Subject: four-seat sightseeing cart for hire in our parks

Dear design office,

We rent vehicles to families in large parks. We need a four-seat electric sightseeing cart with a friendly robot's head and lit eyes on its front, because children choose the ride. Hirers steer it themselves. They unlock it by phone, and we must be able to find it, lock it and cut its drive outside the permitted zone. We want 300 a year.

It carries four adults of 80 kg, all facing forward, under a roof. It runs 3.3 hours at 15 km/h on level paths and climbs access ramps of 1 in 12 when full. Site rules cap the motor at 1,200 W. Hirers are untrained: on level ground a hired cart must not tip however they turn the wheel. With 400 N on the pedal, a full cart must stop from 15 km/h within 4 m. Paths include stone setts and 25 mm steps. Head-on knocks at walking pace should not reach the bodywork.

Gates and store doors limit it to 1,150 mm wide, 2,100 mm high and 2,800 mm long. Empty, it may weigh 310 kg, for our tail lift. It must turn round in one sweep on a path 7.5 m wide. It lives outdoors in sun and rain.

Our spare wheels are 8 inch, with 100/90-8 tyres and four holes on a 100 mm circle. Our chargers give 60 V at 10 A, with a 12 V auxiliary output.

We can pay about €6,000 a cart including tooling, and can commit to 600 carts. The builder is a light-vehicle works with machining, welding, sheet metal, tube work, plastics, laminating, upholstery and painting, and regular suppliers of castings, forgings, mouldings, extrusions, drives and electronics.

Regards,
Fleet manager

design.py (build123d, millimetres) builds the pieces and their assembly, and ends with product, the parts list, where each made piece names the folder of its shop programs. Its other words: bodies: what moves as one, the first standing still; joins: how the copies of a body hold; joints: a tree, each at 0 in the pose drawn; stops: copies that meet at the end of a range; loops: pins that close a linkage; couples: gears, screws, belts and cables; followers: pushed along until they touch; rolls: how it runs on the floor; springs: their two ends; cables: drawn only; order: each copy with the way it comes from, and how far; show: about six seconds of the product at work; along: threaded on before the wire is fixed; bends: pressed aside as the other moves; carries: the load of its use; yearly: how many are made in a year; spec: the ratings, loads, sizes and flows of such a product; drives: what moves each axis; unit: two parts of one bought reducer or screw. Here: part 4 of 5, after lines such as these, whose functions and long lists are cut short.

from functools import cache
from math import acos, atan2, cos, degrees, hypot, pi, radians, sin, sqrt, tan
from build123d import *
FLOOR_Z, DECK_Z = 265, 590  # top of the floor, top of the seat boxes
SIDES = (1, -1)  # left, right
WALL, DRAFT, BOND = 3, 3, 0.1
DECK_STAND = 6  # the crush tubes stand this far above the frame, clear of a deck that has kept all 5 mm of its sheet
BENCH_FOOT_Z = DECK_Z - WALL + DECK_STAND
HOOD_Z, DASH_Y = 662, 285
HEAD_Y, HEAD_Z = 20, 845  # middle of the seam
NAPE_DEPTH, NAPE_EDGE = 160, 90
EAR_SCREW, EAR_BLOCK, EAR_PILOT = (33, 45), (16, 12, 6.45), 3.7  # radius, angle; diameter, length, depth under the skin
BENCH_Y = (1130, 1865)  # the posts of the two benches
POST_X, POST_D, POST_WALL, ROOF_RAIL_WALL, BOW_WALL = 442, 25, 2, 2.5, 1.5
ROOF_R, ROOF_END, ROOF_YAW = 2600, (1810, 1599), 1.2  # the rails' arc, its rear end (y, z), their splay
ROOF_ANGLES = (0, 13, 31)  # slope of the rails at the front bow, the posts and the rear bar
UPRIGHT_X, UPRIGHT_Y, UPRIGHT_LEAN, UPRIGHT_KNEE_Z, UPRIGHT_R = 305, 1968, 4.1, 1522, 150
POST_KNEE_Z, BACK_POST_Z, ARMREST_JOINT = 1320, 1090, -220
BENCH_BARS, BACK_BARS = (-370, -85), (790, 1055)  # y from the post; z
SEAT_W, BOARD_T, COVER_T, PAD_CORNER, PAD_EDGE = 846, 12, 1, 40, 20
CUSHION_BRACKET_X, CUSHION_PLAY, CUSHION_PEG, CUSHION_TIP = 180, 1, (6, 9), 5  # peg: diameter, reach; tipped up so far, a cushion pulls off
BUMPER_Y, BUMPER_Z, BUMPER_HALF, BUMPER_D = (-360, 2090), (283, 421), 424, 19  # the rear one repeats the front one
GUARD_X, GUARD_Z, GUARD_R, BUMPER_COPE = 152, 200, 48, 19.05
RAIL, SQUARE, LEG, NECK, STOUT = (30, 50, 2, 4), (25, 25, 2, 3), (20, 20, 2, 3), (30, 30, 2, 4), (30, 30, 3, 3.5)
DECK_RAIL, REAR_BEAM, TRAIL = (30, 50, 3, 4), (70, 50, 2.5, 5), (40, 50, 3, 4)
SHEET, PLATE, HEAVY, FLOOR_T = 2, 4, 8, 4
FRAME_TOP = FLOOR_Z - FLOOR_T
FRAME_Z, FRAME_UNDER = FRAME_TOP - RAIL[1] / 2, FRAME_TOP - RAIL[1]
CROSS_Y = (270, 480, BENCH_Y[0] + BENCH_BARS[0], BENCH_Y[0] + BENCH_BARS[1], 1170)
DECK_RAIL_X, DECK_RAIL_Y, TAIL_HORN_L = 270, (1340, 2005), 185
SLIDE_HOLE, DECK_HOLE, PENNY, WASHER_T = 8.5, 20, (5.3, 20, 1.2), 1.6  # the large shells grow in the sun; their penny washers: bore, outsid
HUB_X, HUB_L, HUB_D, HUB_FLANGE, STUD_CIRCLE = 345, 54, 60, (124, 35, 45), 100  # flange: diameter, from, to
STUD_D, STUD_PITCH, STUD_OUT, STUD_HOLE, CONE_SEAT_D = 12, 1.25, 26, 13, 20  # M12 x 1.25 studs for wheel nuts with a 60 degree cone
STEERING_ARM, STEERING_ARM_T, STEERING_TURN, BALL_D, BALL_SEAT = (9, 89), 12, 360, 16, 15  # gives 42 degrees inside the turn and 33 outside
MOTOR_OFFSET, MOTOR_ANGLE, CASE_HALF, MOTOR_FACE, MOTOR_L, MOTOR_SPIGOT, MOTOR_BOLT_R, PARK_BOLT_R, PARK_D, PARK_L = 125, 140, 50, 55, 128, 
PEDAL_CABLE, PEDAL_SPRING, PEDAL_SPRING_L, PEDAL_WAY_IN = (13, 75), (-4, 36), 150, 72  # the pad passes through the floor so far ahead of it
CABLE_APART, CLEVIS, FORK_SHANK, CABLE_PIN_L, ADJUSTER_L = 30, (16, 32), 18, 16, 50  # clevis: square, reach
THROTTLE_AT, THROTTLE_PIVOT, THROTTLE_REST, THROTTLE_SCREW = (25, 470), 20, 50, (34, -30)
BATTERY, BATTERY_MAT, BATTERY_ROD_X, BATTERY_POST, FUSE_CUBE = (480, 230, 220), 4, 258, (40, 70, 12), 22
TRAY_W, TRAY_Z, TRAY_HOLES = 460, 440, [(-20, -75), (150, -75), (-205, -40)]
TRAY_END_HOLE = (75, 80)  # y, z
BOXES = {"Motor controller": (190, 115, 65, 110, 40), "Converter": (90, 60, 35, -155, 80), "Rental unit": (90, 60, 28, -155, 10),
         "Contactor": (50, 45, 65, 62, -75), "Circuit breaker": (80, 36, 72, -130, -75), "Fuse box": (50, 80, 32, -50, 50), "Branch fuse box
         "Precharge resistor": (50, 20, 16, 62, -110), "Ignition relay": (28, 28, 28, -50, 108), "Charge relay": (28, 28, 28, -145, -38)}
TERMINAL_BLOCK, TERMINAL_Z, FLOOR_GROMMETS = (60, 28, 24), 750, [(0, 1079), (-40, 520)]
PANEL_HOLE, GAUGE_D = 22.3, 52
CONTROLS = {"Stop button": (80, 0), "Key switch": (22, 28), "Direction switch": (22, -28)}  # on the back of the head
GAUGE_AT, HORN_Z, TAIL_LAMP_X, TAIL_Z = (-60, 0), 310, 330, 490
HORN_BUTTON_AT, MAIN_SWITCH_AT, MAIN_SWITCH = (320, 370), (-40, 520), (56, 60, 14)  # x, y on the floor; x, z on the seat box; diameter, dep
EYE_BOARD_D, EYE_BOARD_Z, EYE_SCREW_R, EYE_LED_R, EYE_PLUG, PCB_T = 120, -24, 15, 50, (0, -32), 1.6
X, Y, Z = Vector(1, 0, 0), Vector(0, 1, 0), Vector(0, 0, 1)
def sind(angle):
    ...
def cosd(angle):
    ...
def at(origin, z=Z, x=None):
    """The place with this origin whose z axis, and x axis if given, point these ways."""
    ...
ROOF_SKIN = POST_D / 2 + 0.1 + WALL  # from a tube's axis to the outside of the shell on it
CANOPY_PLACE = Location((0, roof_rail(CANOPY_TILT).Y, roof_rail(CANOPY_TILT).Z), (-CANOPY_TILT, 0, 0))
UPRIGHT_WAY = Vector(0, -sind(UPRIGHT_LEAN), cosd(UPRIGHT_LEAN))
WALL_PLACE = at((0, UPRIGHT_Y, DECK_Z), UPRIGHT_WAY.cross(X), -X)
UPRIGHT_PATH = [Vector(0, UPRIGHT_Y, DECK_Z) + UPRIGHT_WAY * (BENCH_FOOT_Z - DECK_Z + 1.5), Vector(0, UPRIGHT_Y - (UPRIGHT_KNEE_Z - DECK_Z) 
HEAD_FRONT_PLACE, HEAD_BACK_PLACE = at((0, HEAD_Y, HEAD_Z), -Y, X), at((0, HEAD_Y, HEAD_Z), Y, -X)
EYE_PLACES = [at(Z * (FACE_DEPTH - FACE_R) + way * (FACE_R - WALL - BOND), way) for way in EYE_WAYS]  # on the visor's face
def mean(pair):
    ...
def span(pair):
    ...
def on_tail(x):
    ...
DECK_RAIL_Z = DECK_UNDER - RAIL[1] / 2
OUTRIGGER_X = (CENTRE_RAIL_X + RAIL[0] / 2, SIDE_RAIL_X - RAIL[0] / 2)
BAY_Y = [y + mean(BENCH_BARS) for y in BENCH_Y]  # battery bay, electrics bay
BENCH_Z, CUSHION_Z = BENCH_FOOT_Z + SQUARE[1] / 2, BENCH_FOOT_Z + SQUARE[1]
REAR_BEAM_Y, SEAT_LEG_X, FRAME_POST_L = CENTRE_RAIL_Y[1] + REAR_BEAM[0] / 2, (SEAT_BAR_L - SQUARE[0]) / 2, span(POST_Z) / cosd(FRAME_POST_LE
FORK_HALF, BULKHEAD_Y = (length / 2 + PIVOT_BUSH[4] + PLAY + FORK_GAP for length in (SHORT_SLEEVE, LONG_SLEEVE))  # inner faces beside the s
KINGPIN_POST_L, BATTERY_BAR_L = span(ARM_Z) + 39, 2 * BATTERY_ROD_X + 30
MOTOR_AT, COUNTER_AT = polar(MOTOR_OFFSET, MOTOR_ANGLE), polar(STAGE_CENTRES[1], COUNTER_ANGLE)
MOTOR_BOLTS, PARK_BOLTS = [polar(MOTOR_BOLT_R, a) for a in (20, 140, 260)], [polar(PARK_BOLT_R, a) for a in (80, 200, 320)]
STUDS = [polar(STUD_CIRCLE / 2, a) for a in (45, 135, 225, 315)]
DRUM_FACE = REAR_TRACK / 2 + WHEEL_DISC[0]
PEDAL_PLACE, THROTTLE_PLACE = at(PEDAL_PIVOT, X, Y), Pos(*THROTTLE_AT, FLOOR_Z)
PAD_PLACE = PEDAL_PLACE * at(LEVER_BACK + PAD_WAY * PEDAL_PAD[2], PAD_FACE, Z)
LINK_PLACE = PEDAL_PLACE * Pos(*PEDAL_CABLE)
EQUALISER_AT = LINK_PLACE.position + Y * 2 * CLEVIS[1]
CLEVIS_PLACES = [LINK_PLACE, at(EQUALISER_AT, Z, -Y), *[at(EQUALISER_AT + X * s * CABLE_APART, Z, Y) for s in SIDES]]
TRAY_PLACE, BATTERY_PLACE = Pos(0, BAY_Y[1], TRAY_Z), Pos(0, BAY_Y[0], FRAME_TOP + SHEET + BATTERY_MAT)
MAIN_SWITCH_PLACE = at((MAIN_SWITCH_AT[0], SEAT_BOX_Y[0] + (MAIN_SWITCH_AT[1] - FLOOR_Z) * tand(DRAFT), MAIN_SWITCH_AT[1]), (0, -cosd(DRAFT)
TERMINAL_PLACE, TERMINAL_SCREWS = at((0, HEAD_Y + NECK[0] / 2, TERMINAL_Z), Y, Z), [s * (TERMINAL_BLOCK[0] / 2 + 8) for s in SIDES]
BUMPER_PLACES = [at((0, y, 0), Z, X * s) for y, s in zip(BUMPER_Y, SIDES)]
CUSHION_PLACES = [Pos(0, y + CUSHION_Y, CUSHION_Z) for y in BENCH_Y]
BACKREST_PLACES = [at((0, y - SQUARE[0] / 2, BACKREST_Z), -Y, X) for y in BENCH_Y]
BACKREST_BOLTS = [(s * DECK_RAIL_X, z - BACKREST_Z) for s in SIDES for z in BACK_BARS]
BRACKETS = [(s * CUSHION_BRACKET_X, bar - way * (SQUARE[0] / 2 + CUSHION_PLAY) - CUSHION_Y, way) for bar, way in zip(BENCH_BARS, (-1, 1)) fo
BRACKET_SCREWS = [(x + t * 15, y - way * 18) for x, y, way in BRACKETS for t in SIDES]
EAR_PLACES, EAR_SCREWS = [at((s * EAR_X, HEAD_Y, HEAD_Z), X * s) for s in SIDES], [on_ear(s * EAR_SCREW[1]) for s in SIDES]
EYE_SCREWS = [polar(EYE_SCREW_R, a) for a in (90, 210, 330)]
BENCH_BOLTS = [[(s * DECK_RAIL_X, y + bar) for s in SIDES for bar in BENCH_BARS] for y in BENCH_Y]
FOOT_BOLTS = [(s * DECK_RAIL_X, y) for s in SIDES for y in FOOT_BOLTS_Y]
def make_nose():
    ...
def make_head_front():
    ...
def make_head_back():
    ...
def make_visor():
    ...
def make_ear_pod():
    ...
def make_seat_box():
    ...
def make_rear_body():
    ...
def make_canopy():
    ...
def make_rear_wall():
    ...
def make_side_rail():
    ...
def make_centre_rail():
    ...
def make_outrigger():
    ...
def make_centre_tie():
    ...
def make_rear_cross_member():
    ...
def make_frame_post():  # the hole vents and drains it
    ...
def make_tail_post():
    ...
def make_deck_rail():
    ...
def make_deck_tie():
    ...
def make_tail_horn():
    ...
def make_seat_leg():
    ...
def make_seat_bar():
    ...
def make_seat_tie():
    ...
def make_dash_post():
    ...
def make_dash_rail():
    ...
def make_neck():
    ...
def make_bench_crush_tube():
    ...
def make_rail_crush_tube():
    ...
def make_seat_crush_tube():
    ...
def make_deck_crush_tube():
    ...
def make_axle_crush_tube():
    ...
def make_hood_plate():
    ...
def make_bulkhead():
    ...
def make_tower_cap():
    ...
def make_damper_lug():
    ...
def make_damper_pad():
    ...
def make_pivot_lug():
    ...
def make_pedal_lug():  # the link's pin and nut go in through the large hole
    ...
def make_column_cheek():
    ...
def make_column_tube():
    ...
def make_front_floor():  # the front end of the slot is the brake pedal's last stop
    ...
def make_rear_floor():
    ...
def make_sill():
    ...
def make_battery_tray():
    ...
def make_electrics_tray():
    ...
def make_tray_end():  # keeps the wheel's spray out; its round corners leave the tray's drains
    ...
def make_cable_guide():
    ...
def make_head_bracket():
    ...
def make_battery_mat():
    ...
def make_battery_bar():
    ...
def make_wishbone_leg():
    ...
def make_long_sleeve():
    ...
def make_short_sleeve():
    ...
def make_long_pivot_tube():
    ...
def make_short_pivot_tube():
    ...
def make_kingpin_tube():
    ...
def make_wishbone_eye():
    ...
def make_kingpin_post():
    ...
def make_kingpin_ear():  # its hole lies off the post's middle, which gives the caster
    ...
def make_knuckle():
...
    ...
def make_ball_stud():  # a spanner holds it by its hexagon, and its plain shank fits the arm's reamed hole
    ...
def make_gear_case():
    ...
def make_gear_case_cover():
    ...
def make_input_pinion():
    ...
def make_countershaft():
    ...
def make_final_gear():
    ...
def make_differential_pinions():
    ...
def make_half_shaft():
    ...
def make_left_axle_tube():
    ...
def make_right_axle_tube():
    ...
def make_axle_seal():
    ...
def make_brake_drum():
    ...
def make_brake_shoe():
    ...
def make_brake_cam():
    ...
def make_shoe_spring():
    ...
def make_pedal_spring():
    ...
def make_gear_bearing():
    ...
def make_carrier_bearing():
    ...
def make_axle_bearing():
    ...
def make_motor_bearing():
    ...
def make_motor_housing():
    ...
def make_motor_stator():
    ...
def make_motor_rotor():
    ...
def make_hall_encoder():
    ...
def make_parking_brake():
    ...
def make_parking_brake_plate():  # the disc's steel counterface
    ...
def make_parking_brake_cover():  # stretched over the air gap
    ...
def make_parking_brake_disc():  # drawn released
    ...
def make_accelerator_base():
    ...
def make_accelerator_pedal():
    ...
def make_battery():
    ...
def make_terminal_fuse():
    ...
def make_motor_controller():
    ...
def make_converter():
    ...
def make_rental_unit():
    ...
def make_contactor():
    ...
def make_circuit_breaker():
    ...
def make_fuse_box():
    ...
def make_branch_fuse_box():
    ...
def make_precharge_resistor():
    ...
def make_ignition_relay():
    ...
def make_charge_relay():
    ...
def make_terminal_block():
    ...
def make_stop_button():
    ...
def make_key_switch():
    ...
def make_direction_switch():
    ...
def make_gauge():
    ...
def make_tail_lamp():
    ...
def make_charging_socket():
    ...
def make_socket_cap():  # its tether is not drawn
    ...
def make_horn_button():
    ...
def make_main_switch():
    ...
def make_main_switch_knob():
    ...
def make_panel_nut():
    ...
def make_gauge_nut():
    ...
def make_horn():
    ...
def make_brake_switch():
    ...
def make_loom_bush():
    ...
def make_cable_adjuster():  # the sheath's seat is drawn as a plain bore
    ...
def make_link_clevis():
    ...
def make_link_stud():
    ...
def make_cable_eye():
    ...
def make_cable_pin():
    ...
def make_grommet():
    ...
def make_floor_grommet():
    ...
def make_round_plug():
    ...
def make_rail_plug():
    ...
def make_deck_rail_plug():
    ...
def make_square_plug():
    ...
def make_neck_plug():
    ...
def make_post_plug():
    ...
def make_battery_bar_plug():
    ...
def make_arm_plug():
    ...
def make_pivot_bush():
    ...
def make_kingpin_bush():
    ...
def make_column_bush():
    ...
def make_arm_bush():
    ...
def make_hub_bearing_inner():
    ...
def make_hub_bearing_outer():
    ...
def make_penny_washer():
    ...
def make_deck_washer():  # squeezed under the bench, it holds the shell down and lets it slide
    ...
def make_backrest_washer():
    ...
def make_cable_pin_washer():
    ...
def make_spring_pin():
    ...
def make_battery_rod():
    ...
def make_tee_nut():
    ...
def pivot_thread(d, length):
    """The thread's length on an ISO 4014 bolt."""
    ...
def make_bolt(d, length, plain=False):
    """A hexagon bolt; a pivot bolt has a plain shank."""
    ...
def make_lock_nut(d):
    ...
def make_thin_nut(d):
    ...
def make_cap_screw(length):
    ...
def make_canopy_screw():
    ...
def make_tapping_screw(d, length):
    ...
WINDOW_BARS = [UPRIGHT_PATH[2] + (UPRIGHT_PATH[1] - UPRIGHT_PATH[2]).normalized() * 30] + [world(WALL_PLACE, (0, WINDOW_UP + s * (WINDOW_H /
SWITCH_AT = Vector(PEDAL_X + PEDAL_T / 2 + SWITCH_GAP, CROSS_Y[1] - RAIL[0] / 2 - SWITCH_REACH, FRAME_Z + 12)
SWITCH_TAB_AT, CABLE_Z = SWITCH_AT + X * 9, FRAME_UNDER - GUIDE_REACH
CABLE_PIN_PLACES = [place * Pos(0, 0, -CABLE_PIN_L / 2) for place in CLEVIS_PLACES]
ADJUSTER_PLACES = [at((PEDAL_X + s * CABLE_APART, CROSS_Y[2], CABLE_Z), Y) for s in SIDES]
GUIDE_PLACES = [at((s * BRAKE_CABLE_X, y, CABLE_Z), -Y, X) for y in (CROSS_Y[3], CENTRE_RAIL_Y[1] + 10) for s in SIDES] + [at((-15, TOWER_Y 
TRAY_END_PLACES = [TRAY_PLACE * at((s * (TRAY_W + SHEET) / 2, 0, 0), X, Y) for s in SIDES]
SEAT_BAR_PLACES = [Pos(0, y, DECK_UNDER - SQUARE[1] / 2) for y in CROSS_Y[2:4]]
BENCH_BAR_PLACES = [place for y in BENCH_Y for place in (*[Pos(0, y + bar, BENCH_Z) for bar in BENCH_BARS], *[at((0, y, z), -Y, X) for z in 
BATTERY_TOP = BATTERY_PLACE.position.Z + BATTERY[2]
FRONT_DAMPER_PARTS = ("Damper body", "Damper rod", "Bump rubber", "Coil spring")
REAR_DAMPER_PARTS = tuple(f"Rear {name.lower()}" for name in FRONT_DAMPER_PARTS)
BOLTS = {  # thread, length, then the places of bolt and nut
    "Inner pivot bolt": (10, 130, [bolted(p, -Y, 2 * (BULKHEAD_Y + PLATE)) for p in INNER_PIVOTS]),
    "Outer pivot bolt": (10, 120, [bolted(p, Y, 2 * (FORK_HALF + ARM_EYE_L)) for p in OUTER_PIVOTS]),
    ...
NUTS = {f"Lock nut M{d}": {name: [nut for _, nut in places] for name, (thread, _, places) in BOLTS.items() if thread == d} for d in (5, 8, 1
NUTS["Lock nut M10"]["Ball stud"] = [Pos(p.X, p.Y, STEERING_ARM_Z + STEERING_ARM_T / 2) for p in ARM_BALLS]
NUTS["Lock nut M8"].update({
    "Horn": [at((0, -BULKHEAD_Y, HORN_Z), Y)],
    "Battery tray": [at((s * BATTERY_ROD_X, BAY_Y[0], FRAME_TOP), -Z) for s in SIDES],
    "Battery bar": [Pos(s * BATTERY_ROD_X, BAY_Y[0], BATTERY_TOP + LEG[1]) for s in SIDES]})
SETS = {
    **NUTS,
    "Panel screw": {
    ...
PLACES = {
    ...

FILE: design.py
    "Pedal plate": [PAD_PLACE * Pos(0, 0, PLATE / 2)],
    "Pedal rubber": [PAD_PLACE * Pos(0, 0, 1.5 * PLATE)],
    "Pedal spring": [PEDAL_PLACE * Pos(PEDAL_SPRING[0] + PEDAL_SPRING_L / 2, PEDAL_SPRING[1])],
    "Link clevis": CLEVIS_PLACES[:2],
    "Link stud": [LINK_PLACE * at(X * (CLEVIS[1] + 15), X)],
    "Equaliser": [Pos(EQUALISER_AT)],
    "Cable pin": CABLE_PIN_PLACES,
    "Cable pin washer": [place * at((0, 0, 0), -Z) for place in CABLE_PIN_PLACES],
    "Cable pin nut": [place * at((0, 0, -WASHER_T), -Z) for place in CABLE_PIN_PLACES],
    "Cable eye": CLEVIS_PLACES[2:],
    "Cable adjuster": ADJUSTER_PLACES,
    "Adjuster nut": [place * at(Z * s * HEAVY / 2, Z * s) for place in ADJUSTER_PLACES for s in SIDES],
    "Brake switch": [at(SWITCH_AT, X)],
    "Switch nut": [at(SWITCH_TAB_AT + X * s * PLATE / 2, X * s) for s in SIDES],
    "Accelerator base": [THROTTLE_PLACE],
    "Accelerator pedal": [THROTTLE_PLACE * Location((0, 0, THROTTLE_PIVOT), (-THROTTLE_REST, 0, 0))],

    "Battery": [BATTERY_PLACE],
    "Terminal fuse": [BATTERY_PLACE * Pos(-BATTERY_POST[0], BATTERY_POST[1], BATTERY[2] + BATTERY_POST[2])],
    "Terminal bolt": [BATTERY_PLACE * Pos(BATTERY_POST[0], BATTERY_POST[1], BATTERY[2] + BATTERY_POST[2])],
    "Battery mat": [BATTERY_PLACE * Pos(0, 0, -BATTERY_MAT / 2)],
    "Battery bar": [Pos(0, BAY_Y[0], BATTERY_TOP + LEG[1] / 2)],
    "Battery bar plug": [at((s * BATTERY_BAR_L / 2, BAY_Y[0], BATTERY_TOP + LEG[1] / 2), X * s) for s in SIDES],
    "Battery rod": [Pos(s * BATTERY_ROD_X, BAY_Y[0], BATTERY_TOP + LEG[1] + 18) for s in SIDES],
    **{name: [TRAY_PLACE * Pos(*box[3:])] for name, box in BOXES.items()},
    **{name: [HEAD_BACK_PLACE * Pos(*p, NAPE_DEPTH)] for name, p in CONTROLS.items()},
    "Gauge": [HEAD_BACK_PLACE * Pos(*GAUGE_AT, NAPE_DEPTH)],
    "Gauge nut": [HEAD_BACK_PLACE * at((*GAUGE_AT, NAPE_DEPTH - WALL), -Z)],
    "Tail lamp": [on_tail(s * TAIL_LAMP_X) for s in SIDES],
    "Charging socket": [on_tail(0)],
    "Socket cap": [on_tail(0)],
    "Horn button": [Pos(*HORN_BUTTON_AT, FLOOR_Z)],
    "Main switch": [MAIN_SWITCH_PLACE],
    "Main switch knob": [MAIN_SWITCH_PLACE],
    "Panel nut": [HEAD_BACK_PLACE * at((*p, NAPE_DEPTH - WALL), -Z) for p in CONTROLS.values()] + [on_tail(x) * at((0, 0, -WALL), -Z) for x in (TAIL_LAMP_X, -TAIL_LAMP_X, 0)]
                 + [at((*HORN_BUTTON_AT, FRAME_TOP), -Z), MAIN_SWITCH_PLACE],
    "Horn": [at((0, -BULKHEAD_Y - PLATE, HORN_Z), -Y)],

    "Loom bush": [at((0, y - RAIL[0] / 2, FRAME_Z), -Y) for y in CROSS_Y] + [at((0, REAR_BEAM_Y + s * REAR_BEAM[0] / 2, FRAME_Z), Y * s) for s in SIDES],
    "Grommet": [TRAY_PLACE * Pos(*p) for p in TRAY_HOLES] + [end * Pos(*TRAY_END_HOLE, SHEET / 2) for end in TRAY_END_PLACES]
               + [guide * Pos(0, 0, SHEET / 2) for guide in GUIDE_PLACES],
    "Floor grommet": [Pos(*p, FLOOR_Z) for p in FLOOR_GROMMETS],
    "Terminal block": [TERMINAL_PLACE],

    "Nose": [Location()],
    "Dash panel": [at((0, DASH_Y + WALL / 2, 0), -Y, X)],
    "Head bracket": [at((0, HEAD_Y + (NECK[0] + PLATE) / 2, HEAD_Z), Y)],
    "Head front": [HEAD_FRONT_PLACE],
    "Head back": [HEAD_BACK_PLACE],
    "Visor": [HEAD_FRONT_PLACE],
    "Ear pod": EAR_PLACES,
    "Ear block": [ear * screw * at(-Z * EAR_BLOCK[2], -Z) for ear in EAR_PLACES for screw in EAR_SCREWS],
    "Ear screw": [ear * screw for ear in EAR_PLACES for screw in EAR_SCREWS],
    "Eye ring": [HEAD_FRONT_PLACE * eye for eye in EYE_PLACES],
    "Eye centre": [HEAD_FRONT_PLACE * eye for eye in EYE_PLACES],
    "Eye board": [HEAD_FRONT_PLACE * eye * Pos(0, 0, EYE_BOARD_Z - PCB_T) for eye in EYE_PLACES],
    "Eye screw": [HEAD_FRONT_PLACE * eye * at(p + Z * (EYE_BOARD_Z - PCB_T), -Z) for eye in EYE_PLACES for p in EYE_SCREWS],
    "Seat box": [Location()],
    "Rear body": [Location()],
    "Rear wall": [WALL_PLACE],
    "Rear window": [WALL_PLACE * Pos(0, 0, ROOF_SKIN + WALL / 2)],
    "Canopy": [CANOPY_PLACE],

    **{name: [Location()] for name in ("Left post", "Right post", "Left roof rail", "Right roof rail", "Middle bow", "Front bow")},
    "Rear roof bar": [at((0, *ROOF_END), (0, cosd(ROOF_ANGLES[2]), -sind(ROOF_ANGLES[2])), X)],
    "Rear upright": [Pos(s * UPRIGHT_X, 0, 0) for s in SIDES],
    "Window bar": [at(p, way, X) for p, way in zip(WINDOW_BARS, (UPRIGHT_PATH[2] - UPRIGHT_PATH[1], UPRIGHT_WAY, UPRIGHT_WAY))],
    "Upright foot": [at((s * UPRIGHT_X, UPRIGHT_Y, BENCH_FOOT_Z + PLATE / 2), Z * s, X * s) for s in SIDES],
    "Armrest": [Pos(s * POST_X, y, 0) for y in BENCH_Y for s in SIDES],
    "Backrest post": [Pos(s * POST_X, BENCH_Y[1], 0) for s in SIDES],
    "Round plug": [Pos(s * POST_X, BENCH_Y[1], BACK_POST_Z) for s in SIDES],
    "Bench bar": BENCH_BAR_PLACES,
    "Bench crush tube": [bar * Pos(s * DECK_RAIL_X, 0, 0) for bar in BENCH_BAR_PLACES for s in SIDES],
    "Seat crush tube": [bar * Pos(s * DECK_RAIL_X, 0, DECK_STAND / 2) for bar in SEAT_BAR_PLACES for s in SIDES],
    "Rail crush tube": [nut * Pos(0, 0, -RAIL[0] / 2) for name in ("Bumper bolt", "Neck bolt") for nut in NUTS["Lock nut M8"][name]],
    "Deck crush tube": [Pos(*p, DECK_RAIL_Z + DECK_STAND / 2) for p in BENCH_BOLTS[1] + FOOT_BOLTS],
    "Axle crush tube": [bolt * Pos(0, 0, -TRAIL[1] / 2) for bolt, _ in BOLTS["Axle bolt"][2]],
    "Deck washer": [Pos(*p, DECK_Z) for p in BENCH_BOLTS[0] + BENCH_BOLTS[1] + FOOT_BOLTS],
    "Cushion board": [place * Pos(0, 0, BOARD_T / 2) for place in CUSHION_PLACES],
    "Cushion foam": CUSHION_PLACES,
    "Cushion cover": CUSHION_PLACES,
    "Cushion bracket": [place * at((x, y, -SHEET / 2), -Z, Y * way) for place in CUSHION_PLACES for x, y, way in BRACKETS],
    "Cushion screw": [place * at((*p, -SHEET), -Z) for place in CUSHION_PLACES for p in BRACKET_SCREWS],
    "Cushion peg": [at((s * CUSHION_BRACKET_X, y + BENCH_BARS[1] + SQUARE[0] / 2, BENCH_Z), -Y) for y in BENCH_Y for s in SIDES],
    "Backrest board": [place * Pos(0, 0, BOARD_T / 2) for place in BACKREST_PLACES],
    "Backrest foam": BACKREST_PLACES,
    "Backrest cover": BACKREST_PLACES,
    "Tee nut": [place * Pos(*p, BOARD_T) for place in BACKREST_PLACES for p in BACKREST_BOLTS],
    "Backrest washer": [place * at((*p, -SQUARE[0]), -Z) for place in BACKREST_PLACES for p in BACKREST_BOLTS],
    "Backrest bolt": [place * at((*p, -SQUARE[0] - WASHER_T), -Z) for place in BACKREST_PLACES for p in BACKREST_BOLTS],
    "Bumper hoop": [place * Rot(0, 0, turn) for place in BUMPER_PLACES for turn in (0, 180)],
    "Bumper guard": BUMPER_PLACES,
    "Bumper upright": [place * at((s * GUARD_X, 0, mean(BUMPER_Z)), X, Z) for place in BUMPER_PLACES for s in SIDES],
    "Bumper stay": [place * at((s * (OUTRIGGER_X[0] + PLATE / 2), 0, 0), X, Y) for place in BUMPER_PLACES for s in SIDES],
    **{name: [bolt for bolt, _ in places] for name, (_, _, places) in BOLTS.items()},
    **{name: [place for places in uses.values() for place in places] for name, uses in SETS.items()},
}


def copies(piece, places):
    return [place * piece for place in places]


if __name__ == "__main__":
    assembly = Compound(children=[
        *copies(make_side_rail(), PLACES["Side rail"]),  # Side rail
        *copies(make_centre_rail(), PLACES["Centre rail"]),  # Centre rail
        *copies(make_outrigger(), PLACES["Outrigger"]),  # Outrigger
        *copies(make_centre_tie(), PLACES["Centre tie"]),  # Centre tie
        *copies(make_rear_cross_member(), PLACES["Rear cross member"]),  # Rear cross member
        *copies(make_frame_post(), PLACES["Frame post"]),  # Frame post
        *copies(make_tail_post(), PLACES["Tail post"]),  # Tail post
        *copies(make_deck_rail(), PLACES["Deck rail"]),  # Deck rail
        *copies(make_deck_tie(), PLACES["Deck tie"]),  # Deck tie
        *copies(make_tail_horn(), PLACES["Tail horn"]),  # Tail horn
        *copies(make_seat_leg(), PLACES["Seat leg"]),  # Seat leg
        *copies(make_seat_bar(), PLACES["Seat bar"]),  # Seat bar
        *copies(make_seat_tie(), PLACES["Seat tie"]),  # Seat tie
        *copies(make_dash_post(), PLACES["Dash post"]),  # Dash post
        *copies(make_dash_rail(), PLACES["Dash rail"]),  # Dash rail
        *copies(make_bulkhead(), PLACES["Bulkhead"]),  # Bulkhead
        *copies(make_tower_cap(), PLACES["Tower cap"]),  # Tower cap
        *copies(make_neck(), PLACES["Neck"]),  # Neck
        *copies(make_hood_plate(), PLACES["Hood plate"]),  # Hood plate
        *copies(make_damper_lug(), PLACES["Damper lug"]),  # Damper lug
        *copies(make_damper_pad(), PLACES["Damper pad"]),  # Damper pad
        *copies(make_pivot_lug(), PLACES["Pivot lug"]),  # Pivot lug
        *copies(make_pedal_lug(), PLACES["Pedal lug"]),  # Pedal lug
        *copies(make_column_cheek(), PLACES["Column cheek"]),  # Column cheek
        *copies(make_column_tube(), PLACES["Column tube"]),  # Column tube
        *copies(make_battery_tray(), PLACES["Battery tray"]),  # Battery tray
        *copies(make_electrics_tray(), PLACES["Electrics tray"]),  # Electrics tray
        *copies(make_tray_end(), PLACES["Tray end"]),  # Tray end
        *copies(make_cable_guide(), PLACES["Cable guide"]),  # Cable guide
        *copies(make_spring_anchor(), PLACES["Spring anchor"]),  # Spring anchor
        *copies(make_cable_bracket(), PLACES["Cable bracket"]),  # Cable bracket
        *copies(make_switch_tab(), PLACES["Switch tab"]),  # Switch tab
        *copies(make_front_floor(), PLACES["Front floor"]),  # Front floor
        *copies(make_rear_floor(), PLACES["Rear floor"]),  # Rear floor
        *copies(make_sill(), PLACES["Sill"]),  # Sill
        *copies(make_rail_plug(), PLACES["Rail plug"]),  # Rail plug
        *copies(make_deck_rail_plug(), PLACES["Deck rail plug"]),  # Deck rail plug
        *copies(make_square_plug(), PLACES["Square plug"]),  # Square plug
        *copies(make_neck_plug(), PLACES["Neck plug"]),  # Neck plug
        *copies(make_wishbone_leg(), PLACES["Wishbone leg"]),  # Wishbone leg
        *copies(make_wishbone_eye(), PLACES["Wishbone eye"]),  # Wishbone eye
        *copies(make_long_sleeve(), PLACES["Long sleeve"]),  # Long sleeve
        *copies(make_short_sleeve(), PLACES["Short sleeve"]),  # Short sleeve
        *copies(make_pivot_bush(), PLACES["Pivot bush"]),  # Pivot bush
        *copies(make_long_pivot_tube(), PLACES["Long pivot tube"]),  # Long pivot tube
        *copies(make_short_pivot_tube(), PLACES["Short pivot tube"]),  # Short pivot tube
        *copies(make_kingpin_tube(), PLACES["Kingpin tube"]),  # Kingpin tube
        *copies(make_kingpin_post(), PLACES["Kingpin post"]),  # Kingpin post
        *copies(make_post_plug(), PLACES["Post plug"]),  # Post plug
        *copies(make_kingpin_ear(), PLACES["Kingpin ear"]),  # Kingpin ear
        *copies(make_knuckle(), PLACES["Knuckle"]),  # Knuckle
        *copies(make_kingpin_bush(), PLACES["Kingpin bush"]),  # Kingpin bush
        *copies(make_spindle(), PLACES["Spindle"]),  # Spindle
        *copies(make_steering_arm(), PLACES["Steering arm"]),  # Steering arm
        *copies(make_hub(), PLACES["Hub"]),  # Hub
        *copies(make_hub_bearing_inner(), PLACES["Hub bearing inner"]),  # Hub bearing inner
        *copies(make_hub_bearing_outer(), PLACES["Hub bearing outer"]),  # Hub bearing outer
        *copies(make_bearing_spacer(), PLACES["Bearing spacer"]),  # Bearing spacer
        *copies(make_spindle_washer(), PLACES["Spindle washer"]),  # Spindle washer
        *copies(make_lock_nut(16), PLACES["Spindle nut"]),  # Spindle nut
        *copies(make_wheel_stud(), PLACES["Wheel stud"]),  # Wheel stud
        *copies(make_rim(), PLACES["Rim"]),  # Rim
        *copies(make_tyre(), PLACES["Tyre"]),  # Tyre
        *copies(make_hub_cap(), PLACES["Hub cap"]),  # Hub cap
        *copies(make_wheel_nut(), PLACES["Wheel nut"]),  # Wheel nut
        *copies(make_damper_body(), PLACES["Damper body"]),  # Damper body
        *copies(make_damper_rod(), PLACES["Damper rod"]),  # Damper rod
        *copies(make_coil_spring(), PLACES["Coil spring"]),  # Coil spring
        *copies(make_bump_rubber(), PLACES["Bump rubber"]),  # Bump rubber
        *copies(make_rear_damper_body(), PLACES["Rear damper body"]),  # Rear damper body
        *copies(make_rear_damper_rod(), PLACES["Rear damper rod"]),  # Rear damper rod
        *copies(make_rear_coil_spring(), PLACES["Rear coil spring"]),  # Rear coil spring
        *copies(make_rear_bump_rubber(), PLACES["Rear bump rubber"]),  # Rear bump rubber
        *copies(make_trailing_arm(), PLACES["Trailing arm"]),  # Trailing arm
        *copies(make_trailing_arm_tie(), PLACES["Trailing arm tie"]),  # Trailing arm tie
        *copies(make_trailing_arm_eye(), PLACES["Trailing arm eye"]),  # Trailing arm eye
        *copies(make_arm_bush(), PLACES["Arm bush"]),  # Arm bush
        *copies(make_arm_plug(), PLACES["Arm plug"]),  # Arm plug
        *copies(make_steering_wheel(), PLACES["Steering wheel"]),  # Steering wheel
        *copies(make_column_shaft(), PLACES["Column shaft"]),  # Column shaft
        *copies(make_column_bush(), PLACES["Column bush"]),  # Column bush
        *copies(make_column_spacer(), PLACES["Column spacer"]),  # Column spacer
        *copies(make_joint_yoke(), PLACES["Joint yoke"]),  # Joint yoke
        *copies(make_shaft_yoke(), PLACES["Shaft yoke"]),  # Shaft yoke
        *copies(make_joint_cross(), PLACES["Joint cross"]),  # Joint cross
        *copies(make_lower_shaft(), PLACES["Lower shaft"]),  # Lower shaft
        *copies(make_spring_pin(), PLACES["Spring pin"]),  # Spring pin
        *copies(make_rack_housing(), PLACES["Rack housing"]),  # Rack housing
        *copies(make_rack(), PLACES["Rack"]),  # Rack
        *copies(make_steering_pinion(), PLACES["Steering pinion"]),  # Steering pinion
        *copies(make_rack_bellows(), PLACES["Rack bellows"]),  # Rack bellows
        *copies(make_tie_rod(), PLACES["Tie rod"]),  # Tie rod
        *copies(make_ball_stud(), PLACES["Ball stud"]),  # Ball stud
        *copies(make_gear_case(), PLACES["Gear case"]),  # Gear case
        *copies(make_gear_case_cover(), PLACES["Gear case cover"]),  # Gear case cover
        *copies(make_left_axle_tube(), PLACES["Left axle tube"]),  # Left axle tube
        *copies(make_right_axle_tube(), PLACES["Right axle tube"]),  # Right axle tube
        *copies(make_input_pinion(), PLACES["Input pinion"]),  # Input pinion
        *copies(make_countershaft(), PLACES["Countershaft"]),  # Countershaft
        *copies(make_final_gear(), PLACES["Final gear"]),  # Final gear
        *copies(make_differential_pinions(), PLACES["Differential pinions"]),  # Differential pinions
        *copies(make_half_shaft(), PLACES["Half shaft"]),  # Half shaft
        *copies(make_gear_bearing(), PLACES["Gear bearing"]),  # Gear bearing
        *copies(make_carrier_bearing(), PLACES["Carrier bearing"]),  # Carrier bearing
        *copies(make_axle_bearing(), PLACES["Axle bearing"]),  # Axle bearing
        *copies(make_axle_seal(), PLACES["Axle seal"]),  # Axle seal
        *copies(make_brake_drum(), PLACES["Brake drum"]),  # Brake drum
        *copies(make_brake_shoe(), PLACES["Brake shoe"]),  # Brake shoe
        *copies(make_shoe_spring(), PLACES["Shoe spring"]),  # Shoe spring
        *copies(make_brake_cam(), PLACES["Brake cam"]),  # Brake cam
        *copies(make_motor_housing(), PLACES["Motor housing"]),  # Motor housing
        *copies(make_motor_stator(), PLACES["Motor stator"]),  # Motor stator
        *copies(make_motor_rotor(), PLACES["Motor rotor"]),  # Motor rotor
        *copies(make_motor_bearing(), PLACES["Motor bearing"]),  # Motor bearing
        *copies(make_hall_encoder(), PLACES["Hall encoder"]),  # Hall encoder
        *copies(make_cap_screw(20), PLACES["Motor screw"]),  # Motor screw
        *copies(make_parking_brake(), PLACES["Parking brake"]),  # Parking brake
        *copies(make_parking_brake_plate(), PLACES["Parking brake plate"]),  # Parking brake plate
        *copies(make_parking_brake_cover(), PLACES["Parking brake cover"]),  # Parking brake cover
        *copies(make_parking_brake_disc(), PLACES["Parking brake disc"]),  # Parking brake disc
        *copies(make_cap_screw(60), PLACES["Parking brake screw"]),  # Parking brake screw
        *copies(make_brake_lever(), PLACES["Brake lever"]),  # Brake lever
        *copies(make_pedal_plate(), PLACES["Pedal plate"]),  # Pedal plate
        *copies(make_pedal_rubber(), PLACES["Pedal rubber"]),  # Pedal rubber
        *copies(make_pedal_spring(), PLACES["Pedal spring"]),  # Pedal spring
        *copies(make_link_clevis(), PLACES["Link clevis"]),  # Link clevis
        *copies(make_link_stud(), PLACES["Link stud"]),  # Link stud
        *copies(make_equaliser(), PLACES["Equaliser"]),  # Equaliser
        *copies(make_cable_pin(), PLACES["Cable pin"]),  # Cable pin
        *copies(make_cable_pin_washer(), PLACES["Cable pin washer"]),  # Cable pin washer
        *copies(make_lock_nut(6), PLACES["Cable pin nut"]),  # Cable pin nut
        *copies(make_cable_eye(), PLACES["Cable eye"]),  # Cable eye
        *copies(make_cable_adjuster(), PLACES["Cable adjuster"]),  # Cable adjuster
        *copies(make_thin_nut(10), PLACES["Adjuster nut"]),  # Adjuster nut
        *copies(make_brake_switch(), PLACES["Brake switch"]),  # Brake switch
        *copies(make_thin_nut(8), PLACES["Switch nut"]),  # Switch nut
        *copies(make_accelerator_base(), PLACES["Accelerator base"]),  # Accelerator base
        *copies(make_accelerator_pedal(), PLACES["Accelerator pedal"]),  # Accelerator pedal
        *copies(make_battery(), PLACES["Battery"]),  # Battery
        *copies(make_terminal_fuse(), PLACES["Terminal fuse"]),  # Terminal fuse
        *copies(make_bolt(8, 10), PLACES["Terminal bolt"]),  # Terminal bolt
        *copies(make_battery_mat(), PLACES["Battery mat"]),  # Battery mat
        *copies(make_battery_bar(), PLACES["Battery bar"]),  # Battery bar
        *copies(make_battery_bar_plug(), PLACES["Battery bar plug"]),  # Battery bar plug
        *copies(make_battery_rod(), PLACES["Battery rod"]),  # Battery rod
        *copies(make_motor_controller(), PLACES["Motor controller"]),  # Motor controller
        *copies(make_converter(), PLACES["Converter"]),  # Converter
        *copies(make_rental_unit(), PLACES["Rental unit"]),  # Rental unit
        *copies(make_contactor(), PLACES["Contactor"]),  # Contactor
        *copies(make_circuit_breaker(), PLACES["Circuit breaker"]),  # Circuit breaker
        *copies(make_fuse_box(), PLACES["Fuse box"]),  # Fuse box
        *copies(make_branch_fuse_box(), PLACES["Branch fuse box"]),  # Branch fuse box
        *copies(make_precharge_resistor(), PLACES["Precharge resistor"]),  # Precharge resistor
        *copies(make_ignition_relay(), PLACES["Ignition relay"]),  # Ignition relay
        *copies(make_charge_relay(), PLACES["Charge relay"]),  # Charge relay
        *copies(make_main_switch(), PLACES["Main switch"]),  # Main switch
        *copies(make_main_switch_knob(), PLACES["Main switch knob"]),  # Main switch knob
        *copies(make_stop_button(), PLACES["Stop button"]),  # Stop button
        *copies(make_key_switch(), PLACES["Key switch"]),  # Key switch
        *copies(make_direction_switch(), PLACES["Direction switch"]),  # Direction switch
        *copies(make_gauge(), PLACES["Gauge"]),  # Gauge
        *copies(make_gauge_nut(), PLACES["Gauge nut"]),  # Gauge nut
        *copies(make_tail_lamp(), PLACES["Tail lamp"]),  # Tail lamp
        *copies(make_charging_socket(), PLACES["Charging socket"]),  # Charging socket
        *copies(make_socket_cap(), PLACES["Socket cap"]),  # Socket cap
        *copies(make_panel_nut(), PLACES["Panel nut"]),  # Panel nut
        *copies(make_horn(), PLACES["Horn"]),  # Horn
        *copies(make_horn_button(), PLACES["Horn button"]),  # Horn button
        *copies(make_loom_bush(), PLACES["Loom bush"]),  # Loom bush
        *copies(make_grommet(), PLACES["Grommet"]),  # Grommet
        *copies(make_floor_grommet(), PLACES["Floor grommet"]),  # Floor grommet
        *copies(make_terminal_block(), PLACES["Terminal block"]),  # Terminal block
        *copies(make_nose(), PLACES["Nose"]),  # Nose
        *copies(make_dash_panel(), PLACES["Dash panel"]),  # Dash panel
        *copies(make_head_bracket(), PLACES["Head bracket"]),  # Head bracket
        *copies(make_head_front(), PLACES["Head front"]),  # Head front
        *copies(make_head_back(), PLACES["Head back"]),  # Head back
        *copies(make_visor(), PLACES["Visor"]),  # Visor
        *copies(make_ear_pod(), PLACES["Ear pod"]),  # Ear pod
        *copies(make_ear_block(), PLACES["Ear block"]),  # Ear block
        *copies(make_tapping_screw(4.8, 16), PLACES["Ear screw"]),  # Ear screw
        *copies(make_eye_ring(), PLACES["Eye ring"]),  # Eye ring
        *copies(make_eye_centre(), PLACES["Eye centre"]),  # Eye centre
        *copies(make_eye_board(), PLACES["Eye board"]),  # Eye board
        *copies(make_tapping_screw(2.9, 9.5), PLACES["Eye screw"]),  # Eye screw
        *copies(make_seat_box(), PLACES["Seat box"]),  # Seat box
        *copies(make_rear_body(), PLACES["Rear body"]),  # Rear body
        *copies(make_rear_wall(), PLACES["Rear wall"]),  # Rear wall
        *copies(make_rear_window(), PLACES["Rear window"]),  # Rear window
        *copies(make_canopy(), PLACES["Canopy"]),  # Canopy
        *copies(make_left_post(), PLACES["Left post"]),  # Left post
        *copies(make_right_post(), PLACES["Right post"]),  # Right post
        *copies(make_left_roof_rail(), PLACES["Left roof rail"]),  # Left roof rail
        *copies(make_right_roof_rail(), PLACES["Right roof rail"]),  # Right roof rail
        *copies(make_middle_bow(), PLACES["Middle bow"]),  # Middle bow
        *copies(make_front_bow(), PLACES["Front bow"]),  # Front bow
        *copies(make_rear_roof_bar(), PLACES["Rear roof bar"]),  # Rear roof bar
        *copies(make_rear_upright(), PLACES["Rear upright"]),  # Rear upright
        *copies(make_window_bar(), PLACES["Window bar"]),  # Window bar
        *copies(make_upright_foot(), PLACES["Upright foot"]),  # Upright foot
        *copies(make_armrest(), PLACES["Armrest"]),  # Armrest
        *copies(make_backrest_post(), PLACES["Backrest post"]),  # Backrest post
        *copies(make_round_plug(), PLACES["Round plug"]),  # Round plug
        *copies(make_bench_bar(), PLACES["Bench bar"]),  # Bench bar
        *copies(make_bench_crush_tube(), PLACES["Bench crush tube"]),  # Bench crush tube
        *copies(make_seat_crush_tube(), PLACES["Seat crush tube"]),  # Seat crush tube
        *copies(make_rail_crush_tube(), PLACES["Rail crush tube"]),  # Rail crush tube
        *copies(make_deck_crush_tube(), PLACES["Deck crush tube"]),  # Deck crush tube
        *copies(make_axle_crush_tube(), PLACES["Axle crush tube"]),  # Axle crush tube
        *copies(make_deck_washer(), PLACES["Deck washer"]),  # Deck washer
        *copies(make_cushion_board(), PLACES["Cushion board"]),  # Cushion board
        *copies(make_cushion_foam(), PLACES["Cushion foam"]),  # Cushion foam
        *copies(make_cushion_cover(), PLACES["Cushion cover"]),  # Cushion cover
        *copies(make_cushion_bracket(), PLACES["Cushion bracket"]),  # Cushion bracket
        *copies(make_cushion_peg(), PLACES["Cushion peg"]),  # Cushion peg
        *copies(make_tapping_screw(4.8, 13), PLACES["Cushion screw"]),  # Cushion screw
        *copies(make_backrest_board(), PLACES["Backrest board"]),  # Backrest board
        *copies(make_backrest_foam(), PLACES["Backrest foam"]),  # Backrest foam
        *copies(make_backrest_cover(), PLACES["Backrest cover"]),  # Backrest cover
        *copies(make_tee_nut(), PLACES["Tee nut"]),  # Tee nut
        *copies(make_backrest_washer(), PLACES["Backrest washer"]),  # Backrest washer
        *copies(make_bolt(8, 40), PLACES["Backrest bolt"]),  # Backrest bolt
        *copies(make_bumper_hoop(), PLACES["Bumper hoop"]),  # Bumper hoop
        *copies(make_bumper_guard(), PLACES["Bumper guard"]),  # Bumper guard
        *copies(make_bumper_upright(), PLACES["Bumper upright"]),  # Bumper upright
        *copies(make_bumper_stay(), PLACES["Bumper stay"]),  # Bumper stay
        *copies(make_bolt(*BOLTS["Inner pivot bolt"][:2], plain=True), PLACES["Inner pivot bolt"]),  # Inner pivot bolt
        *copies(make_bolt(*BOLTS["Outer pivot bolt"][:2], plain=True), PLACES["Outer pivot bolt"]),  # Outer pivot bolt
        *copies(make_bolt(*BOLTS["Arm pivot bolt"][:2], plain=True), PLACES["Arm pivot bolt"]),  # Arm pivot bolt
        *copies(make_bolt(*BOLTS["Damper bolt"][:2], plain=True), PLACES["Damper bolt"]),  # Damper bolt
        *copies(make_bolt(*BOLTS["Axle bolt"][:2]), PLACES["Axle bolt"]),  # Axle bolt
        *copies(make_bolt(*BOLTS["Kingpin"][:2], plain=True), PLACES["Kingpin"]),  # Kingpin
        *copies(make_bolt(*BOLTS["Rack bolt"][:2]), PLACES["Rack bolt"]),  # Rack bolt
        *copies(make_bolt(*BOLTS["Bumper bolt"][:2]), PLACES["Bumper bolt"]),  # Bumper bolt
        *copies(make_bolt(*BOLTS["Neck bolt"][:2]), PLACES["Neck bolt"]),  # Neck bolt
        *copies(make_bolt(*BOLTS["Head bolt"][:2]), PLACES["Head bolt"]),  # Head bolt
        *copies(make_bolt(*BOLTS["Accelerator bolt"][:2]), PLACES["Accelerator bolt"]),  # Accelerator bolt
        *copies(make_bolt(*BOLTS["Front bench bolt"][:2]), PLACES["Front bench bolt"]),  # Front bench bolt
        *copies(make_bolt(*BOLTS["Rear bench bolt"][:2]), PLACES["Rear bench bolt"]),  # Rear bench bolt
        *copies(make_bolt(*BOLTS["Foot bolt"][:2]), PLACES["Foot bolt"]),  # Foot bolt
        *copies(make_lock_nut(5), PLACES["Lock nut M5"]),  # Lock nut M5
        *copies(make_lock_nut(8), PLACES["Lock nut M8"]),  # Lock nut M8
        *copies(make_lock_nut(10), PLACES["Lock nut M10"]),  # Lock nut M10
        *copies(make_lock_nut(12), PLACES["Lock nut M12"]),  # Lock nut M12
        *copies(make_tapping_screw(4.8, 16), PLACES["Panel screw"]),  # Panel screw
        *copies(make_canopy_screw(), PLACES["Canopy screw"]),  # Canopy screw
        *copies(make_tapping_screw(4.8, 9.5), PLACES["Box screw"]),  # Box screw
        *copies(make_penny_washer(), PLACES["Penny washer"]),  # Penny washer
    ])


# ======== The product
def each(name, *numbers):
    """The names of these copies of a piece, or of all its copies."""
    return [f"{name}-{k}" for k in numbers or range(1, len(PLACES[name]) + 1)]


def every(*names):
    return [copy for name in names for copy in each(name)]


def nth(k, *names, per=1):
    """The copies of these pieces in the kth like assembly, which has per of each."""
    return [f"{name}-{per * (k - 1) + i + 1}" for name in names for i in range(per)]


def fixing(use):
    """The nuts or screws that serve this use."""
    for name, uses in SETS.items():
        if use in uses:
            before = sum(len(uses[u]) for u in list(uses)[:list(uses).index(use)])
            return each(name, *range(before + 1, before + len(uses[use]) + 1))


def bolt_and_nut(name, *numbers):
    return [copy for k in numbers for copy in (f"{name}-{k}", fixing(name)[k - 1])]


def place_of(copy):
    name, _, k = copy.rpartition("-")
    return PLACES[name][int(k) - 1]


def made(material, finish, *names, **more):
    return {name: {"folder": name.lower().replace(" ", "_"), "material": material, "finish": finish, **more} for name in names}


def unit(title, parts):
    """The pieces of one bought unit: material, finish, grams and threads of each."""
    return {name: {"bought": title, "material": material, "finish": finish, "grams": grams, **({"threads": threads} if threads else {})} for name, (material, finish, grams, *threads) in parts.items()}


def thread(male, d, pitch, z0, z1, centre=(0, 0)):
    return {"male": male, "d": d, "pitch": pitch, "from": Vector(centre) + Z * z0, "to": Vector(centre) + Z * z1}


STEEL, ALLOY, HARD, BRONZE = "structural steel S355", "aluminium A380", "case-hardening steel 16MnCr5", "sintered bronze"
LINED = "mild steel strip with sintered bronze and PTFE lining"
BLACK, WHITE, DARK, ZINC, RUBBER = "black paint", "white plastic", "black plastic", "zinc steel", "black rubber"
PITCH = {8: 1.25, 10: 1.5, 12: 1.75}
PIVOT_BOLTS = ("Inner pivot bolt", "Outer pivot bolt", "Arm pivot bolt", "Damper bolt", "Kingpin")
BARREL = thread(True, 22, 1.5, -14, -1)

PIECES = {
    **made(STEEL, BLACK, "Side rail", "Centre rail", "Outrigger", "Centre tie", "Rear cross member", "Frame post", "Deck rail", "Deck tie", "Tail horn", "Seat leg", "Seat bar", "Seat tie",
           "Dash post", "Dash rail", "Bulkhead", "Tower cap", "Neck", "Hood plate", "Damper lug", "Damper pad", "Pivot lug", "Column cheek", "Column tube", "Spring anchor", "Cable bracket",
           "Switch tab", "Wishbone leg", "Wishbone eye", "Long sleeve", "Short sleeve", "Kingpin post", "Kingpin ear", "Knuckle", "Spindle", "Steering arm", "Trailing arm", "Brake lever",
           "Pedal plate", "Battery bar", "Upright foot", "Bench bar", "Bumper stay", "Bench crush tube", "Seat crush tube", "Rail crush tube", "Deck crush tube", "Axle crush tube",
           "Trailing arm tie", "Left post", "Right post", "Left roof rail", "Right roof rail", "Middle bow", "Front bow", "Rear roof bar", "Rear upright", "Window bar", "Armrest",
           "Backrest post", "Bumper hoop", "Bumper guard", "Bumper upright", "Tail post", "Pedal lug", "Trailing arm eye", "Cushion peg"),
    **made(STEEL, ZINC, "Equaliser", "Spindle washer"),
    **made("mild steel S235", BLACK, "Battery tray", "Electrics tray", "Tray end", "Cable guide", "Head bracket", "Cushion bracket"),
    **made("alloy steel 42CrMo4", "chrome", "Long pivot tube", "Short pivot tube", "Kingpin tube"),
    **made("aluminium 5052-H32", "light grey paint", "Front floor", "Rear floor"),
    **made("mild steel S235", "white paint", "Sill"),
    **made("steel C45", ZINC, "Hub", "Bearing spacer", "Column spacer", "Column shaft", "Lower shaft"),
    **made("ASA", WHITE, "Nose", "Head front", "Head back", "Ear block", "Seat box", "Rear body", "Rear wall"),
    **made("ASA", WHITE, "Canopy", inside="grey plastic"),
    **made("ASA", DARK, "Ear pod", "Dash panel", "Eye centre"),
    **made("acrylic", "#0c0d14 plastic", "Visor"),
    **made("acrylic", WHITE, "Eye ring"),
    **made("acrylic", "#a9cfd2 plastic", "Rear window"),
    **made("FR4", "white plastic", "Eye board"),
    **made("plywood", "plywood", "Cushion board", "Backrest board"),
    **made("foam", "grey foam", "Cushion foam", "Backrest foam"),
    **made("fabric", "#33343c plastic", "Cushion cover", "Backrest cover"),  # vinyl-coated cloth
    **made("rubber EPDM", RUBBER, "Battery mat", "Pedal rubber"),
    **unit("8 inch alloy wheel, 4 x 100, 60 degree cone seats, with tubeless tyre 100/90-8", {"Rim": ("aluminium A356", "aluminium", 2100), "Tyre": ("rubber NR", RUBBER, 2900)}),
    **unit("knurled press-in wheel stud M12 x 1.25 x 36, 10.9", {"Wheel stud": ("bolt steel 23MnB4", ZINC, 41, thread(True, STUD_D, STUD_PITCH, -12, -span(HUB_FLANGE[1:]) - STUD_OUT))}),
    **unit("wheel nut M12 x 1.25, 60 degree cone, class 10", {"Wheel nut": ("bolt steel 23MnB4", ZINC, 20, thread(False, STUD_D, STUD_PITCH, -5, 12))}),  # tightened to 70 N m
    **unit("push-in wheel centre cap 60 mm", {"Hub cap": ("ASA", "chrome", 25)}),
    # Each damper eye has a rubber bush on a steel sleeve, which its bolt clamps; they are drawn as a plain bore
    **unit("coil-over damper, 272 mm between 10 mm eyes, 52 mm stroke, bump rubber, spring 40 N/mm, free length 205", {
        "Damper body": ("steel C45", BLACK, 520), "Damper rod": ("steel C45", "chrome", 240), "Bump rubber": ("rubber EPDM", RUBBER, 22), "Coil spring": ("spring steel", BLACK, 380)}),
    **unit("coil-over damper, 320 mm between 10 mm eyes, 54 mm stroke, bump rubber, spring 115 N/mm, free length 252", {
        "Rear damper body": ("steel C45", BLACK, 700), "Rear damper rod": ("steel C45", "chrome", 240), "Rear bump rubber": ("rubber EPDM", RUBBER, 17), "Rear coil spring": ("spring steel", BLACK, 980)}),
    **unit("three-spoke steering wheel 300 mm, 16 mm bore, moulded on a steel core", {"Steering wheel": ("PA6-GF30", DARK, 1000)}),
    **unit("steering universal joint, 16 mm bore to 17 mm hexagon, 35 degrees", {"Joint yoke": ("steel C45", ZINC, 140), "Shaft yoke": ("steel C45", ZINC, 150), "Joint cross": (HARD, "steel", 35)}),
    **unit("rack and pinion steering gear, 104 mm in two turns, with bellows and tie rods", {
        "Rack housing": (ALLOY, "aluminium", 520), "Rack": ("steel C45", "steel", 680), "Steering pinion": (HARD, "steel", 125), "Rack bellows": ("rubber EPDM", RUBBER, 27),
        "Tie rod": ("steel C45", BLACK, 220), "Ball stud": (HARD, "steel", 40, thread(True, 10, 1.5, BALL_SEAT + 10, BALL_SEAT + 26))}),

    **unit("drive axle with 14:1 two-stage gearbox, differential and 130 mm drum brakes", {
        "Gear case": (ALLOY, "aluminium", 1400, *[thread(False, 6, 1, MOTOR_FACE, MOTOR_FACE - 14, MOTOR_AT + p) for p in MOTOR_BOLTS]), "Gear case cover": (ALLOY, "aluminium", 900),
        "Left axle tube": (STEEL, BLACK, 2600), "Right axle tube": (STEEL, BLACK, 2600), "Input pinion": (HARD, "steel", 240), "Countershaft": (HARD, "steel", 950),
        "Final gear": (HARD, "steel", 2550), "Differential pinions": (HARD, "steel", 170), "Half shaft": ("alloy steel 42CrMo4", "steel", 1000),
        "Gear bearing": ("bearing steel 100Cr6", "steel", 45), "Carrier bearing": ("bearing steel 100Cr6", "steel", 116), "Axle bearing": ("bearing steel 100Cr6", "steel", 106),
        "Axle seal": ("rubber NBR", RUBBER, 10), "Brake drum": ("cast iron", "dark grey paint", 1800, *[thread(True, STUD_D, STUD_PITCH, DRUM_FACE, DRUM_FACE + STUD_OUT, p) for p in STUDS]),
        "Brake shoe": (ALLOY, "aluminium", 120), "Shoe spring": ("spring steel", ZINC, 8), "Brake cam": ("steel C45", ZINC, 120)}),
    **unit("brushless motor 60 V 1200 W, 3000 rpm, 3.8 N m, with Hall encoder", {
        "Motor housing": (ALLOY, BLACK, 1300, *[thread(False, 6, 1, MOTOR_L, MOTOR_L - 14, p) for p in PARK_BOLTS]), "Motor stator": ("electrical steel M400-50A", "copper", 2800),
        "Motor rotor": ("steel C45", "steel", 1500), "Motor bearing": ("bearing steel 100Cr6", "steel", 106), "Hall encoder": ("FR4", "green plastic", 12)}),
    **unit("spring-applied brake 16 N m, 60 V 30 W, with friction plate, cover ring and hand release", {
        "Parking brake": ("mild steel S235", ZINC, 2100), "Parking brake plate": ("stainless steel 420", "steel", 360), "Parking brake cover": ("rubber EPDM", RUBBER, 17),
        "Parking brake disc": ("mild steel S235", BLACK, 255)}),
    **unit("Hall accelerator pedal 5 V with return spring", {"Accelerator base": (ALLOY, BLACK, 230), "Accelerator pedal": ("PA6-GF30", DARK, 120)}),
    **unit("tension spring 2 x 16, free length 120", {"Pedal spring": ("spring steel", ZINC, 50)}),
    **unit("inductive brake switch M8, 12 V, 4 mm range", {"Brake switch": ("stainless steel 304", "steel", 9, thread(True, 8, 1, 0, 27))}),
    **unit("LiFePO4 battery 60 V 45 Ah with protection board and thermistor", {"Battery": (
        "steel DC01", "dark grey paint", 27000, *[thread(False, 8, 1.25, BATTERY[2] + BATTERY_POST[2], BATTERY[2], (s * BATTERY_POST[0], BATTERY_POST[1])) for s in SIDES])}),
    **unit("brushless motor controller 60 V 60 A, 80 A in the phases, 24 transistors, with enable and slow-down inputs, contactor, brake and speed outputs", {"Motor controller": ("aluminium 6063-T6", "aluminium", 1700)}),
    **unit("DC converter 60 V to 12 V 10 A", {"Converter": ("aluminium 6063-T6", BLACK, 320)}),
    **unit("rental unit 12 V 2 W with GNSS, 4G, enable relay, slow-down output and speed input", {"Rental unit": ("PC", DARK, 150)}),
    **unit("DC contactor 60 V 100 A with coil suppressor and terminal boots", {"Contactor": ("PA6-GF30", DARK, 420)}),
    **unit("DC circuit breaker 63 A with terminal boots", {"Circuit breaker": ("PA6-GF30", "light grey plastic", 250)}),
    **unit("aluminium-clad resistor 100 ohm 50 W", {"Precharge resistor": ("aluminium 6063-T6", "aluminium", 35)}),
    **unit("relay 12 V 20 A with coil diode", {"Ignition relay": ("PA6-GF30", DARK, 35)}),
    **unit("DC relay 80 V 20 A, 12 V coil with diode, 1 NO and 1 NC", {"Charge relay": ("PA6-GF30", DARK, 45)}),
    **unit("push-off emergency battery disconnect switch 80 V 125 A, M22 neck, with terminal boots", {"Main switch": ("PA6-GF30", DARK, 330, thread(True, 22, 1.5, -2, 9), thread(True, 8, 1.25, 18, 28))}),
    **unit("mushroom knob 40 mm, M8", {"Main switch knob": ("PA6", "red plastic", 18, thread(False, 8, 1.25, 18, 30))}),
    **unit("sealed foot push button M22, 12 V 5 A, 1 NO", {"Horn button": ("zinc", "chrome", 45, BARREL)}),
    **unit("battery terminal fuse 80 A, 80 V DC, M8, in an insulating cap", {"Terminal fuse": ("PA6-GF30", "red plastic", 45, thread(True, 8, 1.25, -10, 0))}),
    **unit("fuse box 80 V DC with 5 A and 15 A fuses and negative bus", {"Branch fuse box": ("PA6-GF30", DARK, 70)}),
    **unit("blade fuse box, 6 ways, with negative bus", {"Fuse box": ("PA6-GF30", DARK, 130)}),
    **unit("terminal block, 12 ways, with keyed plugs", {"Terminal block": ("PA6", "grey plastic", 45)}),
    **unit("sealed mushroom emergency stop M22, round body, 2 NC", {"Stop button": ("PA6", "red plastic", 56, BARREL)}),
    **unit("sealed ignition key switch M22, off - on", {"Key switch": ("zinc", "chrome", 56, BARREL)}),
    **unit("selector switch 22 mm, forward - neutral - reverse", {"Direction switch": ("PA6", DARK, 40, BARREL)}),
    **unit("speed and charge gauge 52 mm, 12 V 1 W", {"Gauge": ("PC", DARK, 90, thread(True, GAUGE_D, 2, -14, -1))}),
    **unit("LED tail and brake lamp 84 mm, 12 V 3 W", {"Tail lamp": ("PC", "red plastic", 90, BARREL)}),
    **unit("charging socket 60 V 10 A with two auxiliary pins", {"Charging socket": ("PA6", DARK, 35, BARREL)}),
    **unit("push-on rubber cap for a 36 mm socket", {"Socket cap": ("rubber EPDM", RUBBER, 10)}),
    **unit("disc horn 12 V 18 W", {"Horn": ("steel DC01", BLACK, 170, thread(True, 8, 1.25, -18, 0))}),
    **unit("panel nut M22 x 1.5", {"Panel nut": ("PA6", "grey plastic", 3, thread(False, 22, 1.5, 0, 6))}),
    **unit("panel nut M52 x 2", {"Gauge nut": ("PA6", "grey plastic", 8, thread(False, GAUGE_D, 2, 0, 8))}),
    **unit("push-in cable bush 26 x 32", {"Loom bush": ("rubber EPDM", RUBBER, 5)}),
    **unit("rubber grommet for a 26 mm hole in 2 mm sheet", {"Grommet": ("rubber EPDM", RUBBER, 3)}),
    **unit("rubber grommet for a 26 mm hole in 4 mm sheet", {"Floor grommet": ("rubber EPDM", RUBBER, 3)}),
    **unit("EPDM sponge washer 14 x 30 x 4", {"Deck washer": ("foam", RUBBER, 0.3)}),
    **unit("Bowden cable adjuster M10 x 50 for a 6 mm sheath", {"Cable adjuster": ("free-cutting steel 11SMnPb30", ZINC, 30, thread(True, 10, 1.5, -ADJUSTER_L / 2, ADJUSTER_L / 2))}),
    **unit("swaged fork end, 8 mm bore, for a 3 mm brake wire", {"Cable eye": ("stainless steel 304", "steel", 45)}),
    **unit("clevis DIN 71752 G 8 x 16, M8", {"Link clevis": ("free-cutting steel 11SMnPb30", ZINC, 37, {"male": False, "d": 8, "pitch": PITCH[8], "from": X * CLEVIS[1], "to": X * CLEVIS[0]})}),
    **unit("shoulder screw 8 x 16, M6, ISO 7379, 12.9", {"Cable pin": ("alloy steel 12.9", "blackened steel", 13, thread(True, 6, 1, -2.6, -11))}),
    **unit("large or penny washer M5, 20 x 1.2, zinc steel", {"Penny washer": ("mild steel S235", ZINC, 2.75)}),
    **unit("ribbed tube plug 25 x 2", {"Round plug": ("LDPE", DARK, 3)}),
    **unit("ribbed tube plug 50 x 30 x 2", {"Rail plug": ("LDPE", DARK, 9)}),
    **unit("ribbed tube plug 50 x 30 x 3", {"Deck rail plug": ("LDPE", DARK, 9)}),
    **unit("ribbed tube plug 25 x 25 x 2", {"Square plug": ("LDPE", DARK, 4)}),
    **unit("ribbed tube plug 30 x 30 x 2", {"Neck plug": ("LDPE", DARK, 5)}),
    **unit("short ribbed tube plug 30 x 30 x 3", {"Post plug": ("LDPE", DARK, 4)}),
    **unit("ribbed tube plug 20 x 20 x 2", {"Battery bar plug": ("LDPE", DARK, 2.5)}),
    **unit("ribbed tube plug 50 x 40 x 3", {"Arm plug": ("LDPE", DARK, 11)}),
    **unit("flanged rubber suspension bush 14 x 40 x 24, 60 Shore A", {"Arm bush": ("rubber CR", RUBBER, 36)}),
    **unit("flanged composite bush 14 x 16 x 12, flange 22", {"Pivot bush": (LINED, "tin-plated steel", 5.6)}),
    **unit("flanged composite bush 16 x 18 x 17, flange 24", {"Kingpin bush": (LINED, "tin-plated steel", 8.3)}),
    **unit("flanged sintered bush 16 x 22 x 16, flange 28 x 3", {"Column bush": (BRONZE, "bronze", 23)}),
    **unit("roll pin 6 x 30, heavy", {"Spring pin": ("spring steel", ZINC, 4)}),
    **unit("tee nut M8 x 11, four prongs, steel", {"Tee nut": ("mild steel S235", ZINC, 6, thread(False, 8, 1.25, -9.5, 1.5))}),
    **{name: {"bought": f"ISO4017 M{d}x{length}"} for name, (d, length, _) in BOLTS.items() if name not in PIVOT_BOLTS},
    **{name: {"bought": f"hexagon bolt M{d}x{length} 8.8, ISO 4014", "material": "bolt steel 23MnB4", "finish": ZINC, "threads": [thread(True, d, PITCH[d], pivot_thread(d, length) - length, -length)]}
       for name, (d, length, _) in BOLTS.items() if name in PIVOT_BOLTS},
    # The brake link's stud, the backrest bolts and the screws of motor and parking brake go in with thread-locker
    # The canopy screws come with a dry nylon patch; screws on shells are tightened lightly, to about 500 N
    **{name: {"bought": title} for name, title in {
        "Hub bearing inner": "BEARING 6005", "Hub bearing outer": "BEARING 6005", "Spindle nut": "ISO7040 M16", "Link stud": "ROD M8x30",
        "Lock nut M8": "ISO7040 M8", "Lock nut M10": "ISO7040 M10", "Lock nut M12": "ISO7040 M12", "Motor screw": "ISO4762 M6x20",
        "Parking brake screw": "ISO4762 M6x60", "Battery rod": "ROD M8x280", "Backrest bolt": "ISO4017 M8x40", "Backrest washer": "ISO7089 M8", "Lock nut M5": "ISO7040 M5",
        "Cable pin nut": "ISO7040 M6", "Cable pin washer": "ISO7089 M6", "Adjuster nut": "ISO4035 M10", "Switch nut": "ISO4035 M8x1", "Terminal bolt": "ISO4017 M8x10",
        "Canopy screw": "ISO7380 M5x30", "Panel screw": "TAPPING 4.8x16", "Cushion screw": "TAPPING 4.8x13", "Box screw": "TAPPING 4.8x9.5", "Eye screw": "TAPPING 2.9x9.5"}.items()},
    "Ear screw": {"bought": "TAPPING 4.8x16", "finish": "blackened steel"},
}

HANDS = ((1, "left", 1), (2, "right", -1))
CORNERS = ("front left", "front right", "rear left", "rear right")
ARMS = ("left lower arm", "right lower arm", "left upper arm", "right upper arm")
DAMPER_BASES = (*ARMS[:2], "rear axle", "rear axle")
DAMPER_UNITS = [nth(k, *parts) for parts in (FRONT_DAMPER_PARTS, REAR_DAMPER_PARTS) for k in (1, 2)]
CABLE_PIN_PARTS = ("Cable pin", "Cable pin washer", "Cable pin nut")
AXLE_UNIT = every("Gear case", "Gear case cover", "Left axle tube", "Right axle tube", "Input pinion", "Countershaft", "Final gear", "Differential pinions", "Half shaft", "Gear bearing",
                  "Carrier bearing", "Axle bearing", "Axle seal", "Brake drum", "Brake shoe", "Shoe spring", "Brake cam")
